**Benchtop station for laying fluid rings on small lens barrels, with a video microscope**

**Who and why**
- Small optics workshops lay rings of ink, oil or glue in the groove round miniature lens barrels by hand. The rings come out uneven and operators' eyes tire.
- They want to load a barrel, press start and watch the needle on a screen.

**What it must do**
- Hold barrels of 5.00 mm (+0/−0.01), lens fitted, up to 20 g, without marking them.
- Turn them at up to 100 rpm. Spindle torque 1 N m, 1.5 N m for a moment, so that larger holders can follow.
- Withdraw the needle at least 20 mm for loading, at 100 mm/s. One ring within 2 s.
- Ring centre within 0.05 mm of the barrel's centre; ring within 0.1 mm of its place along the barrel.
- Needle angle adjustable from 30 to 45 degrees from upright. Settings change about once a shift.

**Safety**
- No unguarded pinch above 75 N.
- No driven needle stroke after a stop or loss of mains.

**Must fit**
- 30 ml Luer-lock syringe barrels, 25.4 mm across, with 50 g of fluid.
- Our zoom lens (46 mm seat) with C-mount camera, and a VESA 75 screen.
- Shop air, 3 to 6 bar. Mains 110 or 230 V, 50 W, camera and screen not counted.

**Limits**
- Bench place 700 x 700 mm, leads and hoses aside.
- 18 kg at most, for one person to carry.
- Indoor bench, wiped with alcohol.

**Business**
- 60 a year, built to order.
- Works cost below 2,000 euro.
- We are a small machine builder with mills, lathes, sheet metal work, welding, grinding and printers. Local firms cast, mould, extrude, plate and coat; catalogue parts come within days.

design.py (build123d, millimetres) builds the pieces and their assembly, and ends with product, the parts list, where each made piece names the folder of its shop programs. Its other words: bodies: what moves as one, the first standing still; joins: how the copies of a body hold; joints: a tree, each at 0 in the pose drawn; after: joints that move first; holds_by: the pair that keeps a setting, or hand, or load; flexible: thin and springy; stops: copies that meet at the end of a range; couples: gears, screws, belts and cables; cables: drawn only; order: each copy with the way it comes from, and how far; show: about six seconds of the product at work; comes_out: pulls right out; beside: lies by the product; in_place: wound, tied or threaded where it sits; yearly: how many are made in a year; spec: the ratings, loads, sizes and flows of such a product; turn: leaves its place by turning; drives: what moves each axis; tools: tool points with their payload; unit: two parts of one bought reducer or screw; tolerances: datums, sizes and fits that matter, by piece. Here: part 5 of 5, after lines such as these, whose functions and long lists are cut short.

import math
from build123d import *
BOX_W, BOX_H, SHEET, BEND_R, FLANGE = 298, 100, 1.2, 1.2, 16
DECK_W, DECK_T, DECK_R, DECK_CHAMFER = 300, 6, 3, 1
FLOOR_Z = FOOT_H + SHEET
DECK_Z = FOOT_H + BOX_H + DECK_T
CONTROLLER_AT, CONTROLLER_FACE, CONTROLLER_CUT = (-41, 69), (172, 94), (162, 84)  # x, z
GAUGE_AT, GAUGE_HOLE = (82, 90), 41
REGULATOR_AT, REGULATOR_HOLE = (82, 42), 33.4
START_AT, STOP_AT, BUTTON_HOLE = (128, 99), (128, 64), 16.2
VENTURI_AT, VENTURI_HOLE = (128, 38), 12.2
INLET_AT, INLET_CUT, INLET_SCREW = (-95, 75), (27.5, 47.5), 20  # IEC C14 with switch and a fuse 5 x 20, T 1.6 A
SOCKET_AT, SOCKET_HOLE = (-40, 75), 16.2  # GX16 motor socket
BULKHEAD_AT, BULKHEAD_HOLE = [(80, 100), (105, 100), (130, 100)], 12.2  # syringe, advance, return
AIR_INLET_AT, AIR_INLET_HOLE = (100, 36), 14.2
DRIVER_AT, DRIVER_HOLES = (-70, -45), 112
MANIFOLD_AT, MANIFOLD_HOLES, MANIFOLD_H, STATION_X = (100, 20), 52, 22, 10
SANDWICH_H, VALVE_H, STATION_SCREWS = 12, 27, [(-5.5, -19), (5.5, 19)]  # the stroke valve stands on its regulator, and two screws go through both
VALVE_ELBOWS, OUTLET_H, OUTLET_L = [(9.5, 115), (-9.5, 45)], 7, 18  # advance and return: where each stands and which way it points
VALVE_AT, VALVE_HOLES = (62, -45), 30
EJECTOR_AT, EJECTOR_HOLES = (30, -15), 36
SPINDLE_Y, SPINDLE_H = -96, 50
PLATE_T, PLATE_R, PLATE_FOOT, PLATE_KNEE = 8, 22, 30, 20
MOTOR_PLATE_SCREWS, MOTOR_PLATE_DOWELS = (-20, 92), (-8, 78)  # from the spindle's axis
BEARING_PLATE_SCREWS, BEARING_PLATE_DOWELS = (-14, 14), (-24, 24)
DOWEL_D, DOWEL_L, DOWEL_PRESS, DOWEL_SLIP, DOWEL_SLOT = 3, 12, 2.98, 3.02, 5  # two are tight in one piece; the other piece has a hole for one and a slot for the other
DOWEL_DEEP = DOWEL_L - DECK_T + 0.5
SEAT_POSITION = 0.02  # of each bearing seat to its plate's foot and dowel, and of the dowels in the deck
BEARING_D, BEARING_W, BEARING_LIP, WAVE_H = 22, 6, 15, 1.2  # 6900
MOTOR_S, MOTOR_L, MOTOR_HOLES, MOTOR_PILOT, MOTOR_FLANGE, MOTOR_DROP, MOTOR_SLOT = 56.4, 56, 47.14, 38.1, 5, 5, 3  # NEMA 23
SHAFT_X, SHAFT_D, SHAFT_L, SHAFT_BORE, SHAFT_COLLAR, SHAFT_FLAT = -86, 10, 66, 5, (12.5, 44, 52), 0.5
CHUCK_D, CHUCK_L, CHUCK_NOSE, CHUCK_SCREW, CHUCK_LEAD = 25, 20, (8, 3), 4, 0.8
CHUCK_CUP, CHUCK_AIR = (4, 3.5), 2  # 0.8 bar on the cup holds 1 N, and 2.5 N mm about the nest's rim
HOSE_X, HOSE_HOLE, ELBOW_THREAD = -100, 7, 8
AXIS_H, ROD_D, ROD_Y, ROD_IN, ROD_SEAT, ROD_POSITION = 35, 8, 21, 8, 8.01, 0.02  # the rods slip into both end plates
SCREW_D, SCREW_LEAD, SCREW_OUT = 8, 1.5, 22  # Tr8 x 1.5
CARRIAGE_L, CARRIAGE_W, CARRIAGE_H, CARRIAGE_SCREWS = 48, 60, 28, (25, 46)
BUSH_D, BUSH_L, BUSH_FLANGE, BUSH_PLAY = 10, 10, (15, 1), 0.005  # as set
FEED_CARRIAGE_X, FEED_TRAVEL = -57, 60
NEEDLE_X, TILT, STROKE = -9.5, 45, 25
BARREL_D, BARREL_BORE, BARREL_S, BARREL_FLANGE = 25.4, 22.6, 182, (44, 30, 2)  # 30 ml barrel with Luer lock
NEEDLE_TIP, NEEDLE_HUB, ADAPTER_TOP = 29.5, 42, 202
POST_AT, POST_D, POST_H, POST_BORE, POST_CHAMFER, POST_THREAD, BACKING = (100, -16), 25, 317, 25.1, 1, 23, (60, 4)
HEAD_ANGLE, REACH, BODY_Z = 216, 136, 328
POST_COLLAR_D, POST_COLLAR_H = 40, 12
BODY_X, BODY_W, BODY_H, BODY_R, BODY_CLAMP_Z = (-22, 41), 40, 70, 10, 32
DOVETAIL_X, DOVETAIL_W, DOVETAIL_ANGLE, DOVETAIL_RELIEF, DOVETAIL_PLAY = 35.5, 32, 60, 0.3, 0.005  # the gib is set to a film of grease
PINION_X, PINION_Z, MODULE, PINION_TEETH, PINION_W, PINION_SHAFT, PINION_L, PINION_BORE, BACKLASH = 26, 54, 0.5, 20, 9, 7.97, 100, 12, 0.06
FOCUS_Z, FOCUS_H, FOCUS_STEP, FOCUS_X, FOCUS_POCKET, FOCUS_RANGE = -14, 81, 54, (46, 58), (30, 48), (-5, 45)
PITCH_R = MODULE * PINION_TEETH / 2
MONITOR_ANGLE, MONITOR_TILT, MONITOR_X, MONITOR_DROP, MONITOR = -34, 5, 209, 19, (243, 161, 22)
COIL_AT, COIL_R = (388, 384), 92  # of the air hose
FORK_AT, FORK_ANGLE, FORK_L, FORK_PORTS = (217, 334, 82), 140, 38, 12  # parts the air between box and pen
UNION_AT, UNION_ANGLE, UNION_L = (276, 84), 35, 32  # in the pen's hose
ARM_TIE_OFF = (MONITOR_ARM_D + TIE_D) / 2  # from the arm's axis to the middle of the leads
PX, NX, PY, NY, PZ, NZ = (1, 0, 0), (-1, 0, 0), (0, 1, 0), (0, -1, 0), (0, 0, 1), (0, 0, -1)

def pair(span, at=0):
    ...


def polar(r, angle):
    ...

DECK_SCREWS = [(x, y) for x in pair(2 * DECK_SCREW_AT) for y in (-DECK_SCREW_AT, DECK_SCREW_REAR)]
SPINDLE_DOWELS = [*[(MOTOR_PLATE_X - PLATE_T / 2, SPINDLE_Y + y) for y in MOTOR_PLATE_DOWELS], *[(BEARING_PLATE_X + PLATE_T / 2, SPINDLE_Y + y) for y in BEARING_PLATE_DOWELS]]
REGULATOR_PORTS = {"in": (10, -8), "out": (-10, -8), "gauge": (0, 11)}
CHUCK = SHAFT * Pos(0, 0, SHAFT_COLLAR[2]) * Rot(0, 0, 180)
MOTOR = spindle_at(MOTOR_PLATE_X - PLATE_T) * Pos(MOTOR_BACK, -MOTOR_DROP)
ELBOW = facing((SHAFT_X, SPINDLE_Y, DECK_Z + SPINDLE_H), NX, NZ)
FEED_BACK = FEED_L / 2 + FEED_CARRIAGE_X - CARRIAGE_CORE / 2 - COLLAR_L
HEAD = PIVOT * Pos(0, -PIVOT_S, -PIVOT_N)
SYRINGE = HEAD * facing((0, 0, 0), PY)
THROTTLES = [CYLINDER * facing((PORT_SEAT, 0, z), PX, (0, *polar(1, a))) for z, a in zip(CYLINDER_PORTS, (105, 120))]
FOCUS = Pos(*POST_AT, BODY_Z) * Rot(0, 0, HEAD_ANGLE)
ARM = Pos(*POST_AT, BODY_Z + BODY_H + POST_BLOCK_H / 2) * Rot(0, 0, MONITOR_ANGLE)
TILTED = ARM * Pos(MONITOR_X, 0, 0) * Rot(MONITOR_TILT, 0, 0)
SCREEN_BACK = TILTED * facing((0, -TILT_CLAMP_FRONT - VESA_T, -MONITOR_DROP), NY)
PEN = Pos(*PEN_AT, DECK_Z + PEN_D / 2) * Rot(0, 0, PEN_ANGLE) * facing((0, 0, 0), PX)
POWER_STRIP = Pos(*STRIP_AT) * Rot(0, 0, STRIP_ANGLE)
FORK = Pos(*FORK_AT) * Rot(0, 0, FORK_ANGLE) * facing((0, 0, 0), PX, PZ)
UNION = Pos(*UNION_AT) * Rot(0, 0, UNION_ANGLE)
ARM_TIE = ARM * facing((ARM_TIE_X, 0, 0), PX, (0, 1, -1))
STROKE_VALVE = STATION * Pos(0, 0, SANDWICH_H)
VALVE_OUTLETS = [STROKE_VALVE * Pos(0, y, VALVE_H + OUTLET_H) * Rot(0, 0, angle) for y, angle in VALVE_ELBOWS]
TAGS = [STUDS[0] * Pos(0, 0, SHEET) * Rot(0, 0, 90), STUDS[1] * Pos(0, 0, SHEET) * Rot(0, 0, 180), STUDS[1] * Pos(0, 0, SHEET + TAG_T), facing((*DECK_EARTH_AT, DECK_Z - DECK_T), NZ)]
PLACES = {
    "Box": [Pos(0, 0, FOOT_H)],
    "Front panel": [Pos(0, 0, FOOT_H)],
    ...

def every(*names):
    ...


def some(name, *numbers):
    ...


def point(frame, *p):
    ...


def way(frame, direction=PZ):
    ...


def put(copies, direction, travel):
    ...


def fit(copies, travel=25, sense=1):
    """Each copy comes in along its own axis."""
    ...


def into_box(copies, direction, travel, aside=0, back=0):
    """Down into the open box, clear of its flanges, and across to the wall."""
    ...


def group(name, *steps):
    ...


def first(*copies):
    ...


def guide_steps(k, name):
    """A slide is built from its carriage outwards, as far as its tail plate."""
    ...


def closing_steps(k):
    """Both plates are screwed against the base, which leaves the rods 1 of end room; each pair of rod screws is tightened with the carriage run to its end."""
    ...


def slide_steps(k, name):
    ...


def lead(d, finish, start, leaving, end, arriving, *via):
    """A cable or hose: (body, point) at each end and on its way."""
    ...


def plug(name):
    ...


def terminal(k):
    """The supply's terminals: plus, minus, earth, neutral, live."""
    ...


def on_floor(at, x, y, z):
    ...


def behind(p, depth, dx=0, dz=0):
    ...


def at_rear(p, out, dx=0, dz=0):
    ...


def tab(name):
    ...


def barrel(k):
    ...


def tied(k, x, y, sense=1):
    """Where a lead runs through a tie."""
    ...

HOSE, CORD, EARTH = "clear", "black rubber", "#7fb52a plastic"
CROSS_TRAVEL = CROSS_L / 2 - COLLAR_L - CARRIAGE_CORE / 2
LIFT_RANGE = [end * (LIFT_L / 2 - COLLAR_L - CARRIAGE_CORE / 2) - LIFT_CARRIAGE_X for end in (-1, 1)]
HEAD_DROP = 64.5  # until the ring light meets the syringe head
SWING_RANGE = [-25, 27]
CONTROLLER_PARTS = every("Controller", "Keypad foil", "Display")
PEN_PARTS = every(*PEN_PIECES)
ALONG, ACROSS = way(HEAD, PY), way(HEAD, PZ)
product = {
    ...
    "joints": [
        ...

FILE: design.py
        # The stand works up to 21 above its place, where the monitor block is flush with the post's end; the rest of the way up takes it off.
        # Collar, focus holder and monitor block each slide and turn on the post under a knob of their own; here they rise together
        {"name": "height", "type": "slide", "on": "frame", "moves": "post collar", "at": point(FOCUS, 0, 0, 0), "axis": PZ, "range": [-HEAD_DROP, DECK_Z + POST_H - BODY_Z + POST_COLLAR_H], "comes_out": True, "holds_by": ["Clamp knob-1", "Post-1"]},
        {"name": "swing", "type": "hinge", "on": "post collar", "moves": "focus holder", "at": point(FOCUS, 0, 0, BODY_CLAMP_Z), "axis": PZ, "range": SWING_RANGE, "holds_by": ["Clamp knob-2", "Post-1"]},
        {"name": "focus", "type": "slide", "on": "focus holder", "moves": "microscope", "at": point(FOCUS, DOVETAIL_X, 0, PINION_Z), "axis": PZ, "range": FOCUS_RANGE},
        {"name": "focus knob", "type": "hinge", "on": "focus holder", "moves": "focus knobs", "at": point(FOCUS, PINION_X, 0, PINION_Z), "axis": way(FOCUS, NY),
         "range": [math.degrees(z / PITCH_R) for z in FOCUS_RANGE], "holds_by": ["Friction washer-1", "Thrust washer-1"]},
        {"name": "monitor swing", "type": "hinge", "on": "post collar", "moves": "monitor arm", "at": point(ARM, 0, 0, 0), "axis": PZ, "range": [-25, 148], "holds_by": ["Post block knob-1", "Post-1"]},
        {"name": "monitor tilt", "type": "hinge", "on": "monitor arm", "moves": "monitor", "at": point(TILTED, 0, 0, 0), "axis": way(ARM, PX), "holds_by": ["Clamp knob-3", "Monitor arm-1"]},  # no stop; its leads limit it
    ],
    "stops": [
        *[{"joint": joint, "at": at, "between": between} for joint, at, *between in (
            ("cross", -CROSS_TRAVEL, "Carriage-1", "Collar-1"), ("cross", CROSS_TRAVEL, "Carriage-1", "Tail collar-1"),
            ("feed", -FEED_BACK, "Carriage-2", "Tail collar-2"), ("feed", FEED_TRAVEL - FEED_BACK, "Guide bush-7", "Collar-4"),
            ("lift", LIFT_RANGE[0], "Carriage-3", "Tail collar-3"), ("lift", LIFT_RANGE[1], "Carriage-3", "Collar-3"))],
        {"joint": "stroke", "at": STROKE, "between": ["Cylinder rod-1", "Cylinder-1"]},
        *[{"joint": "focus", "at": at, "between": ["Focus stop screw-1", "Focus body-1"]} for at in FOCUS_RANGE],
    ],
    "couples": [
        {"follows": "motor rotor", "drive": "spindle", "between": ["Motor pulley-1", "Spindle pulley-1"], "belt": "Belt-1"},
        *[{"follows": f"{name.lower()} dial", "drive": name.lower(), "ratio": sense * 360 / SCREW_LEAD, "between": [f"{name} lead screw-1", f"{name} lead nut-1"], "unit": True}
          for name, sense in (("Cross", 1), ("Feed", -1), ("Lift", -1))],
        {"follows": "focus", "drive": "focus knob", "ratio": math.radians(PITCH_R), "between": ["Rack-1", "Pinion shaft-1"]},
    ],
    "drives": [
        {"joint": "spindle", "by": ["Motor-1", "Motor shaft-1"], "rated": 1.0, "peak": 1.5, "speed": 600},  # 200 rpm at the motor, through 1 : 2
        {"joint": "stroke", "by": ["Cylinder-1", "Cylinder rod-1"], "rated": 25, "peak": 25, "speed": 100},  # both ways, behind its regulator of 3 bar
    ],
    "tools": [{"on": "Needle hub-1", "at": point(SYRINGE, 0, 0, NEEDLE_HUB), "payload_kg": 0.05}, {"on": "Chuck-1", "at": point(CHUCK, 0, 0, CHUCK_L + CHUCK_NOSE[1]), "payload_kg": 0.02}],
    # The carriage's rod bores are finished in one set-up, and set the rods' pitch; the end plates hold the rods' height.
    # The spindle's two seats are in line within 0.03 in height and 0.07 sideways, the dowels' play counted: 8 minutes of arc at the worst and 3 as a rule; the bearings take 10.
    "tolerances": {
        **{name: {"general": "ISO 2768-mK", "datums": [[0, -SPINDLE_H, -PLATE_T / 2], [dowels[0] + DOWEL_SLIP / 2, DOWEL_DEEP / 2 - SPINDLE_H, -PLATE_T / 2], [0, -SPINDLE_H / 2, 0]],
                  "features": [{"at": [0, 0, -BEARING_W / 2], "d": BEARING_D, "size": "H7", "position": SEAT_POSITION}]}
           for name, dowels in (("Motor plate", MOTOR_PLATE_DOWELS), ("Bearing plate", BEARING_PLATE_DOWELS))},
        "Deck": {"general": "ISO 2768-mK", "datums": [[0, 0, 0], *[[x + DOWEL_PRESS / 2, y, -DECK_T / 2] for x, y in SPINDLE_DOWELS[:2]]],
                 "features": [{"at": [x, y, -DECK_T / 2], "d": DOWEL_PRESS, "position": SEAT_POSITION} for x, y in SPINDLE_DOWELS]},
        "Carriage": {"general": "ISO 2768-mK", "features": [{"at": [CARRIAGE_L / 2 - BUSH_L / 2, y, 0], "d": BUSH_D, "position": ROD_POSITION} for y in pair(2 * ROD_Y)]},
        **{name: {"general": "ISO 2768-mK", "features": [{"at": [ROD_IN / 2, -ROD_Y, AXIS_H], "d": ROD_SEAT, "position": ROD_POSITION}, {"at": [ROD_IN / 2, ROD_Y, AXIS_H - ROD_SEAT / 2], "place": ROD_POSITION}]}
           for name in ("End plate", "Feed end plate")},
    },
    "beside": every("Power strip", "Power adapter", "Mains plug", "Hose valve", "Hose union"),
    # Mains, 110 or 230 V, 50 W: cord, inlet, fuse, two-pole switch, supply. Earth: from the inlet to a stud of its own in the box; from a second stud to the supply and to the deck.
    # The seats of studs and earth screw are left bare of powder and anodising.
    # 24 V, 2.2 A, from the supply through the board's fuse: controller (0.2 A), start button, stop button and its relay.
    # 24 V behind the relay: three valves (four coils of 0.125 A) and, through inrush resistors, the stepper driver (0.9 A; 2.8 A a phase to the motor, through socket and motor lead).
    # The stop button drops the relay, which holds itself and comes in again only with the start button.
    # Stop or loss of mains takes the 24 V off both coils of the stroke valve, whose middle position shuts the supply and exhausts both sides of the cylinder: no stroke follows, and the slide is free.
    # The controller sends step and direction to the driver, sinks the four valve coils (the return coil between cycles), and reads start button, stop button and relay, each on its own input; it halts if the last two disagree.
    # 12 V, 1 A, from each adapter: the camera, which feeds the ring light; the monitor.
    # Air, 3 to 6 bar, dry and filtered, from the shop's line at the far hose valve to the fork. One branch feeds the pen, whose own ejector sucks while its button is pressed.
    # The other: inlet, manifold; stroke regulator, 5/3 valve, cylinder; 3/2 valve, ejector, chuck; regulator, gauge, dispense valve, syringe; the venturi draws on the dispense valve's vent.
    # The cylinder gets 3 bar: 25 N. Should its regulator fail, 6 bar give 51 N, and 32 N/cm2 between bracket and pivot block (75 N and 50 N/cm2 may go unguarded). The meter-in needles keep the first stroke after a stop slow.
    "cables": [
        lead(2.4, "brown plastic", tab("live"), NY, tab("live in"), PY, at_rear(INLET_AT, -50, -5.5, -2.5)),
        lead(2.4, "blue plastic", tab("neutral"), NY, tab("neutral in"), PY, at_rear(INLET_AT, -50, 5.5, -2.5)),
        lead(2.4, "brown plastic", tab("live out"), NY, terminal(4), NZ, (-76, 84, 88)),
        lead(2.4, "blue plastic", tab("neutral out"), NY, terminal(3), NZ, (-68, 78, 84)),
        lead(2.4, EARTH, tab("earth"), NY, barrel(0), way(TAGS[0], NX), (-112, 92, 72), (-128, 128, 84)),
        lead(2.4, EARTH, barrel(1), way(TAGS[1], PX), terminal(2), NZ, (-44, 122, 60), (-44, 72, 66)),
        lead(2.4, EARTH, barrel(2), way(TAGS[2], PX), barrel(3), way(TAGS[3], NX), (24, 128, 62), (16, 104, 94), (-30, 112, 108), (-100, 108, 110), (-122, 45, 110), (-116, -35, 110), (-70, -52, 111), (-25, -8, 111),
             (2, 50, 110)),  # 600 long: the deck can be set down beside the box
        lead(2.2, "red plastic", terminal(0), PZ, plug("supply"), NZ, (-28, 64, 72)),
        lead(2.2, "black plastic", terminal(1), PZ, (plug("supply")[0], plug("supply")[1] + 4, plug("supply")[2]), NZ, (-30, 72, 68)),
        lead(4, CORD, plug("driver"), PZ, on_floor(DRIVER_AT, 34, 43, 26), NZ, (-26, 15, 72)),
        lead(5, CORD, on_floor(DRIVER_AT, 14, 43, 26), PZ, at_rear(SOCKET_AT, -16), PY, (-55, 30, 92), (-40, 100, 84)),
        lead(4, "grey plastic", behind(CONTROLLER_AT, 42, -45, 14), PY, on_floor(DRIVER_AT, -28, 43, 26), NZ, (-100, -30, 80)),
        lead(5, "grey plastic", behind(CONTROLLER_AT, 42, 30, 14), PY, plug("controller"), NZ, (-5, -20, 84)),
        lead(3, CORD, plug("advance coil"), PZ, point(STROKE_VALVE, 0, 61, VALVE_H / 2), NY, (60, 96, 66), (96, 108, 72)),
        lead(3, CORD, plug("return coil"), PZ, point(STROKE_VALVE, 0, -54, VALVE_H), NZ, (58, 50, 78), (84, -2, 92), (100, -26, 100)),
        lead(3, CORD, plug("vacuum valve"), PZ, on_floor(MANIFOLD_AT, -STATION_X, 52, MANIFOLD_H + VALVE_H), NZ, (66, 66, 88)),
        lead(3, CORD, plug("dispense valve"), PZ, on_floor(VALVE_AT, -40, 0, 25), NZ, (26, 20, 66), (5, -18, 68)),
        lead(3, CORD, plug("start"), PZ, behind(START_AT, 33), NY, (56, 4, 64), (90, -30, 86), (115, -72, 96)),
        lead(3, CORD, plug("stop"), PZ, behind(STOP_AT, 33), NY, (0, 10, 96), (105, -50, 100), (128, -92, 70)),
        lead(6, HOSE, at_rear(AIR_INLET_AT, -22), NY, on_floor(MANIFOLD_AT, 0, 37, AIR_INLET_AT[1] - FLOOR_Z), NY),
        lead(6, HOSE, on_floor(MANIFOLD_AT, -8, -37, 12.8), NY, behind(REGULATOR_AT, 51, *REGULATOR_PORTS["in"]), NY),
        lead(6, HOSE, behind(REGULATOR_AT, 51, *REGULATOR_PORTS["out"]), PY, on_floor(VALVE_AT, 10, -24, 12.8), PY),
        lead(4, HOSE, behind(REGULATOR_AT, 51, *REGULATOR_PORTS["gauge"]), PY, behind(GAUGE_AT, 50), NY, (82, -79, 71.5)),
        lead(4, HOSE, on_floor(MANIFOLD_AT, 22, -37, 12.8), NY, behind(VENTURI_AT, 44, -6), NY),
        lead(4, HOSE, on_floor(VALVE_AT, -8, 0, 38), PZ, behind(VENTURI_AT, 44, 6), NY, (84, -52, 80), (130, -64, 54)),
        lead(4, HOSE, on_floor(MANIFOLD_AT, -STATION_X, 0, MANIFOLD_H + VALVE_H + 14), PZ, on_floor(EJECTOR_AT, 18, 0, 34), NZ, (69, 2, 106)),
        lead(4, HOSE, on_floor(VALVE_AT, 10, 0, 38), PZ, at_rear(BULKHEAD_AT[0], -22), PY, (74, -5, 95), (78, 70, 100)),
        *[lead(4, HOSE, point(outlet, OUTLET_L, 0, 0), way(outlet, PX), at_rear(p, -22), PY) for outlet, p in zip(VALVE_OUTLETS, BULKHEAD_AT[1:])],
        lead(6, HOSE, point(ELBOW, 26.5, 0, SHAFT_X - HOSE_X), NZ, on_floor(EJECTOR_AT, -14, 0, 34), NZ, (HOSE_X, SPINDLE_Y, DECK_Z), (HOSE_X, SPINDLE_Y, DECK_Z - DECK_T - 4), (-66, -72, 95), (-12, -32, 98)),
        lead(4, HOSE, ("needle", point(SYRINGE, 0, 0, ADAPTER_TOP)), ALONG, at_rear(BULKHEAD_AT[0], 10), NY, ("needle", (-9, 108, 347)), ("needle", (-3, 160, 355)), (10, 215, 335), (40, 256, 250), (58, 268, 110), (36, 278, 35), (28, 232, 22), (52, 205, 62), (78, 186, 96)),
        lead(4, HOSE, ("head", point(THROTTLES[1], 19, 0, 8.5)), way(THROTTLES[1], PX), at_rear(BULKHEAD_AT[1], 10), NY, ("head", point(HEAD, 30, 288, -100)), (72, 212, 262), (88, 246, 200), (84, 285, 120), (66, 296, 45), (56, 250, 34), (78, 212, 66), (102, 188, 96)),
        lead(4, HOSE, ("head", point(THROTTLES[0], 19, 0, 8.5)), way(THROTTLES[0], PX), at_rear(BULKHEAD_AT[2], 10), NY, ("head", point(HEAD, 14, 240, -100)), ("head", point(HEAD, 38, 273, -100)), (92, 204, 250), (112, 250, 150), (98, 262, 70), (92, 228, 48), (112, 205, 72), (128, 186, 97)),
        lead(4, HOSE, point(PEN, 0, 0, 0), way(PEN, NZ), point(UNION, -UNION_L / 2, 0, 6), way(UNION, PX), (222, -122, 96), (297, -75, 54), (326, 40, 52), (292, 112, 132), (219, 111, 173), (164, 56, 122), (172, 34, 42), (222, 48, 8)),
        lead(4, HOSE, point(UNION, UNION_L / 2, 0, 6), way(UNION, PX), point(FORK, FORK_PORTS / 2, 0, FORK_L), way(FORK, NZ), (328, 124, 36), (345, 170, 100), (308, 240, 168), (240, 295, 184), (160, 340, 158), (146, 380, 108)),
        lead(6, HOSE, at_rear(AIR_INLET_AT, 10), PY, point(FORK, -FORK_PORTS / 2, 0, FORK_L), way(FORK, NZ), (92, 235, 34), (84, 330, 48), (130, 384, 70)),
        lead(6, HOSE, point(FORK, 0, 0, 0), way(FORK, NZ), (388, 378, 8), PX, (268, 312, 48),
             *[(COIL_AT[0] + x, COIL_AT[1] + y, 3 + k / 3) for k in range(15) for x, y in [polar(COIL_R - k, 225 + 45 * k)]]),
        lead(6, HOSE, (436, 378, 8), PX, point(PLACES["Hose valve"][1], -24, 0, 8), way(PLACES["Hose valve"][1], PX), (464, 361, 8)),
        lead(6, CORD, point(MOTOR, 0, -12, -MOTOR_L - 4), NX, at_rear(SOCKET_AT, 37), NY, (-215, 15, 150), (-265, 130, 120), (-205, 240, 85), (-80, 250, 75)),
        lead(6.5, CORD, at_rear(INLET_AT, 46, 0, -13.5), PY, point(PLACES["Mains plug"][0], 0, 0, 50), NZ, (-60, 285, 30), (50, 325, 50), (128, 290, 118)),
        lead(3.5, CORD, ("microscope", point(PLACES["DC plug"][1], 0, 0, 34)), PZ, ("microscope", point(PLACES["DC plug"][2], 0, 0, 34)), PX,
             ("microscope", (-38, -102, 572)), ("microscope", (-56, -106, 535)), *tied(0, 0, 2.8), *tied(1, 0, 2.8), ("microscope", (-96, -93, 410)), ("microscope", (-89, -98, 402)), ("microscope", (-85, -101, 411)),
             *tied(1, -2.4, -1.4, -1), *tied(0, -2.4, -1.4, -1), ("microscope", (-65, -108, 471)), ("microscope", (-67, -113, 478)), ("microscope", (-75, -113, 473)), *tied(0, 2.4, -1.4), *tied(1, 2.4, -1.4),
             ("microscope", (-112, -96, 358))),
        lead(5.5, CORD, ("microscope", point(PLACES["Video plug"][0], 0, 0, 35)), PZ, ("monitor", point(SCREEN_BACK, -25, 15 - MONITOR[1] / 2, 5)), way(SCREEN_BACK, PY),
             ("microscope", (10, -74, 588)), *tied(2, 0, -1.8), ("microscope", (80, -26, 610)), *tied(3, 0, -1.8), (113, -10, 500), *tied(4, 0, -1.8), ("monitor arm", point(ARM, 45, 22, -6)),
             *[("monitor arm", point(ARM_TIE, ARM_TIE_OFF, 0, z)) for z in pair(12)], ("monitor arm", point(ARM, 115, 14, -30)), ("monitor arm", point(ARM, 130, 10, -85)), ("monitor", point(SCREEN_BACK, -52, -100, -2))),
        lead(3.5, CORD, ("microscope", point(PLACES["DC plug"][0], 0, 0, 34)), PZ, point(PLACES["Power adapter"][1], 0, 24, 16), way(POWER_STRIP, NY),
             ("microscope", (4, -88, 590)), *tied(2, 0, 2.8), ("microscope", (78, -30, 606)), *tied(3, 0, 2.8), (114, -15, 500), *tied(4, 0, 2.8), ("monitor arm", point(ARM, 46, 34, -22)), (190, 20, 260), (182, 50, 90), (174, 85, 8), (168, 122, 10), (178, 144, 40)),
        lead(3.5, CORD, ("monitor", point(SCREEN_BACK, 5, 15 - MONITOR[1] / 2, 5)), way(SCREEN_BACK, NY), point(PLACES["Power adapter"][0], 0, 24, 16), way(POWER_STRIP, NY),
             (252, -120, 270), (252, -80, 210), (244, -40, 132), (258, -10, 66), (263, 10, 14), (240, 52, 3), (203, 70, 4), (192, 86, 26), (210, 104, 44)),
    ],
    # Nuts, standoffs and studs are pressed in before the box is coated, and leads and hoses are laid before the deck goes on
    # Chuck and spindle shaft are a pair: the nest is bored on the bare shaft with the set screw tight on its flat, and the chuck goes back on the same way.
    # The belt is looped over the spindle's pulley and slid on with the motor's pulley
    # Each slide is run from end to end while its jaw screws are closed; the gib is set likewise, before the focus knobs go on.
    # The bearing plate's screws are tightened last, while the shaft is turned by hand and draws the plate into line within its dowels' play.
    # The needle's carriage is pushed against the pivot block's shoulder while its screws are tightened.
    # For service the deck lifts off with all that stands on it, after four screws, the chuck's hose and the rear plugs, and is set down on its earth lead; the belt is changed with the spindle unit unscrewed from it and the belt's cover off.
    "order": [
        first("Box-1"), put(["Front panel-1"], NY, 20), put(["Rear panel-1"], PY, 20),
        *fit(every("Foot nut"), 10), *[into_box([f"Clinch nut-{k + 1}"], NZ, 10, -x / 6, -y / 6) for k, (x, y) in enumerate(DECK_SCREWS)],
        *fit(some("Clinch nut", 5, 6), 10), put(every("Standoff"), NZ, 10), put(every("Earth stud"), PY, 12),
        put(every("Leg"), NZ, 10), *fit(every("Leg screw")), put(every("Foot"), NZ, 10), *fit(every("Foot screw")), into_box(some("Earth tag", 1, 2), NY, 20, 10), into_box(["Earth tag-3"], NY, 20), into_box(every("Earth nut"), NY, 20, 10),
        put(CONTROLLER_PARTS, NY, 50), into_box(every("Panel clamp"), PY, 45), into_box(every("Panel clamp screw"), PY, 15),
        into_box(["Regulator-1"], PY, 65), *fit(["Regulator nut-1"], 50), put(every("Gauge", "Gauge dial", "Gauge pointer", "Gauge glass"), NY, 55), into_box(["Gauge nut-1"], PY, 55),
        into_box(every("Venturi", "Venturi knob"), PY, 42, -10), *fit(["Venturi nut-1"]), put(every("Start button", "Stop button"), NY, 40), into_box(some("Panel nut", 1, 2), PY, 40, -10),
        *fit(every("Mains inlet", "Motor socket", "Bulkhead", "Air inlet"), 40), *fit(every("Inlet screw"), 15), into_box(["Panel nut-3", *every("Inlet nut", "Bulkhead nut", "Air inlet nut")], NY, 25, -8),
        into_box(["Power supply-1"], PZ, 5, 15), *fit(every("Supply washer"), 5), *fit(every("Supply screw"), 10),
        put(["Stepper driver-1"], PZ, BOX_H), *fit(every("Driver screw"), BOX_H),
        group("manifold", first("Valve manifold-1"), *fit(["Stroke regulator-1"], 60), *fit(["Stroke valve-1"], 45), *fit(every("Stroke valve screw"), 50)),
        put(["@manifold"], PZ, 100), put(every("Dispense valve", "Ejector"), PZ, 100), *fit(every("Valve screw"), 12), put(["Interface board-1"], PZ, 100), *fit(every("Board screw"), 10),
        group("spindle", first("Spindle shaft-1"), put(["Spindle bearing inner-2", "Spindle bearing outer-2"], NX, 50), put(["Spacer-2"], NX, 45), put(["Spindle pulley-1"], NX, 40),
              *fit(["Spindle pulley screw-1"], 12), put(["Spacer-1"], NX, 20), put(["Spindle bearing inner-1", "Spindle bearing outer-1"], NX, 15)),
        group("spindle unit", first("Motor plate-1"), put(every("Motor", "Motor shaft"), NX, 35), *fit(every("Motor screw"), 60), *fit(every("Motor nut"), 12),
              put(["Motor pulley-1"], PX, 20), *fit(["Motor pulley screw-1"], 8), put(["Preload washer-1"], PX, 10), put(["@spindle"], PX, 15),
              {"put": ["Belt-1"], "in_place": "wound"}, put(["Bearing plate-1"], PX, 35), group("chuck", first("Chuck-1"), put(["Chuck seal-1"], NX, 20)), put(["@chuck"], PX, 20),
              *fit(["Chuck screw-1"], 10), put(every("Rotary stud", "Rotary elbow"), NX, 10),
              put(["Belt cover-1"], PZ, 80), *fit(every("Belt cover screw"), 12)),
        group("deck", first("Deck-1"), put(some("Dowel", *range(1, 7)), PZ, 15), put(["@spindle unit"], PZ, 15), *fit(every("Plate screw"), 15), put(["Base plate-1"], PZ, 15), *fit(every("Base plate screw", "Base plate low screw"), 20),
              put(some("Dowel", 7, 8), PZ, 10), put(["Post-1"], PZ, 15), put(["Backing plate-1"], NZ, 10), *fit(["Post screw-1"], 30), *fit(["Earth tag-4"], 5), *fit(["Earth washer-1"], 5), *fit(["Earth screw-1"], 10)),
        put(["@deck"], PZ, 25), *fit(every("Deck screw"), 15),
        group("cross slide", *slide_steps(0, "Cross")), put(["@cross slide"], PZ, 20), *fit(some("Mount screw", 1, 2, 3, 4), 50),
        put(["Cross plate-1"], PZ, 15), *fit(every("Cross plate screw"), 15),
        group("column", *slide_steps(1, "Feed"), put(some("Dowel", 9, 10), NY, 10), put(["Lift base-1"], NY, 15), *fit(some("Mount screw", 5, 6, 7, 8), 35),
              group("lift guide", *guide_steps(2, "Lift")), put(["@lift guide"], NY, 25), *closing_steps(2)),
        put(["@column"], PZ, 20), *fit(every("Stack screw"), 60),
        *fit(["Lift table-1"], 15), *fit(every("Table screw"), 15), *fit(["Pivot clamp-1"], 15), *fit(every("Clamp foot screw"), 45),
        group("holder", first("Holder back-1"), put(["Nose block-1"], way(HEAD, NY), 10), *fit(every("Nose screw"), 15), put(["Barrel ring-1"], ALONG, 10), *fit(every("Ring screw"), 20)),
        group("slide plate", first("Slide plate-1"), put(["Stop pin-1"], ACROSS, 15), *fit(every("Guide rail", "Guide carriage"), 10), *fit(every("Rail screw"), 15), put(["@holder"], ACROSS, 10), *fit(every("Holder screw"), 40)),
        group("head", first("Pivot block-1"), put(["Pivot-1"], NX, 30), *fit(["Pivot screw-1"], 12), put(["@slide plate"], ACROSS, 15), *fit(every("Guide screw"), 55),
              put(every("Cylinder", "Cylinder rod"), ALONG, 70), *fit(["Cylinder nut-1"], 45), *fit(every("Speed controller"), 10), *fit(["Rod nut-1"], 20, -1), *fit(["Rod coupler-1"], 20, -1),
              put(["Rod bracket-1"], way(HEAD, NY), 35), *fit(every("Bracket screw"), 15), *fit(["Coupler washer-1"], 10), *fit(["Coupler screw-1"], 15)),
        put(["@head"], PX, 25), *fit(["Clamp screw-1"], 20),
        put(every("Syringe", "Syringe piston"), ALONG, 90), *fit(["Syringe screw-1"], 10), put(["Syringe adapter-1"], ALONG, 15) | {"turn": {"at": point(SYRINGE, 0, 0, BARREL_S), "axis": ALONG, "angle": 90}}, put(every("Needle hub", "Needle"), way(HEAD, NY), 8),
        group("lens arm", first("Focus slide-1"), put(["Lens arm-1"], way(FOCUS, PX), 20), *fit(every("Arm screw"), 15), put(["Rack-1"], way(FOCUS, NX), 10), *fit(every("Rack screw"), 25)),
        group("focus holder", first("Focus body-1"), put(["@lens arm"], PZ, 90), put(["Gib-1"], PZ, 75), *fit(every("Gib screw"), 10), *fit(["Focus stop screw-1"], 25), *fit(["Pinion shaft-1"], 75),
              *fit(every("Pinion bush"), 45), *fit(every("Friction washer"), 20), *fit(every("Thrust washer"), 20), *fit(every("Focus knob"), 20), *fit(every("Tension washer"), 10),
              *fit(every("Tension screw"), 18), *fit(every("Focus knob screw"), 20), *fit(every("Focus knob cap"), 5)),
        put(["Post collar-1"], PZ, 135), *fit(["Clamp knob-1"], 15), put(["@focus holder"], PZ, 125), *fit(["Clamp knob-2"], 15),
        put(["Zoom lens-1"], PZ, 100), *fit(["Lens screw-1"], 10), put(every("Ring light", "Light diffuser"), NZ, 30), *fit(every("Light screw"), 20), put(["Camera-1"], PZ, 15),
        group("monitor", first("Tilt clamp-1"), *fit(["Monitor plate-1"], 10), *fit(every("Monitor plate screw"), 15), *fit(every("Monitor", "Monitor screen"), 10), *fit(every("Monitor screw"), 15)),
        group("monitor arm", first("Post block-1"), *fit(["Monitor arm-1"], 20), *fit(["Monitor arm screw-1"], 15)),
        put(["@monitor arm"], PZ, 50), *fit(["Post block knob-1"], 12), put(["@monitor"], way(ARM, PX), 150), *fit(["Clamp knob-3"], 15),
        *fit(every("Video plug", "DC plug", "Motor plug", "Mains connector"), 15), put(PEN_PARTS, PZ, 20),
        put(every("Power strip", "Hose valve", "Hose fork", "Hose union"), PZ, 20), *fit(every("Power adapter", "Mains plug"), 20),
        {"put": every("Cable tie", "Arm tie"), "in_place": "tied"},
    ],
    "show": [
        {"move": {"cross": -12, "feed": 10, "lift": 18, "tilt": 8, "focus knob": 170}, "seconds": 1},
        {"move": {"cross": 0, "feed": 1.2, "lift": -1.2, "tilt": 0, "focus knob": 0}, "seconds": 1.2},
        {"light": True, "seconds": 0.3},
        {"move": {"stroke": STROKE}, "seconds": 0.5},
        {"move": {"spindle": 380}, "seconds": 2.5, "steady": True},
        {"move": {"stroke": 0}, "seconds": 0.5},
    ],
    "spec": {"grams": 13700, "volts": 230, "watts": 50, "mates": [["Monitor plate-1", "VESA 75"]], "loads": [
        {"joint": "spindle", "newton_metres": 1.5}, {"on": "Nose block-1", "newtons": 51, "way": ALONG}], "flows": [  # 51 N: the line's 6 bar, should the stroke regulator fail
        {"of": "air", "bar": 0.8, "in": point(CHUCK, 0, 0, CHUCK_L + CHUCK_NOSE[1] - 0.5), "out": point(ELBOW, 25, 0, SHAFT_X - HOSE_X), "bore": CHUCK_AIR},  # 0.8 bar below the room's air, which holds the work
        {"of": "adhesive", "bar": 3, "in": point(SYRINGE, 0, 0, 110), "out": point(SYRINGE, 0, 0, NEEDLE_TIP + 0.5), "bore": 0.4}]},
}
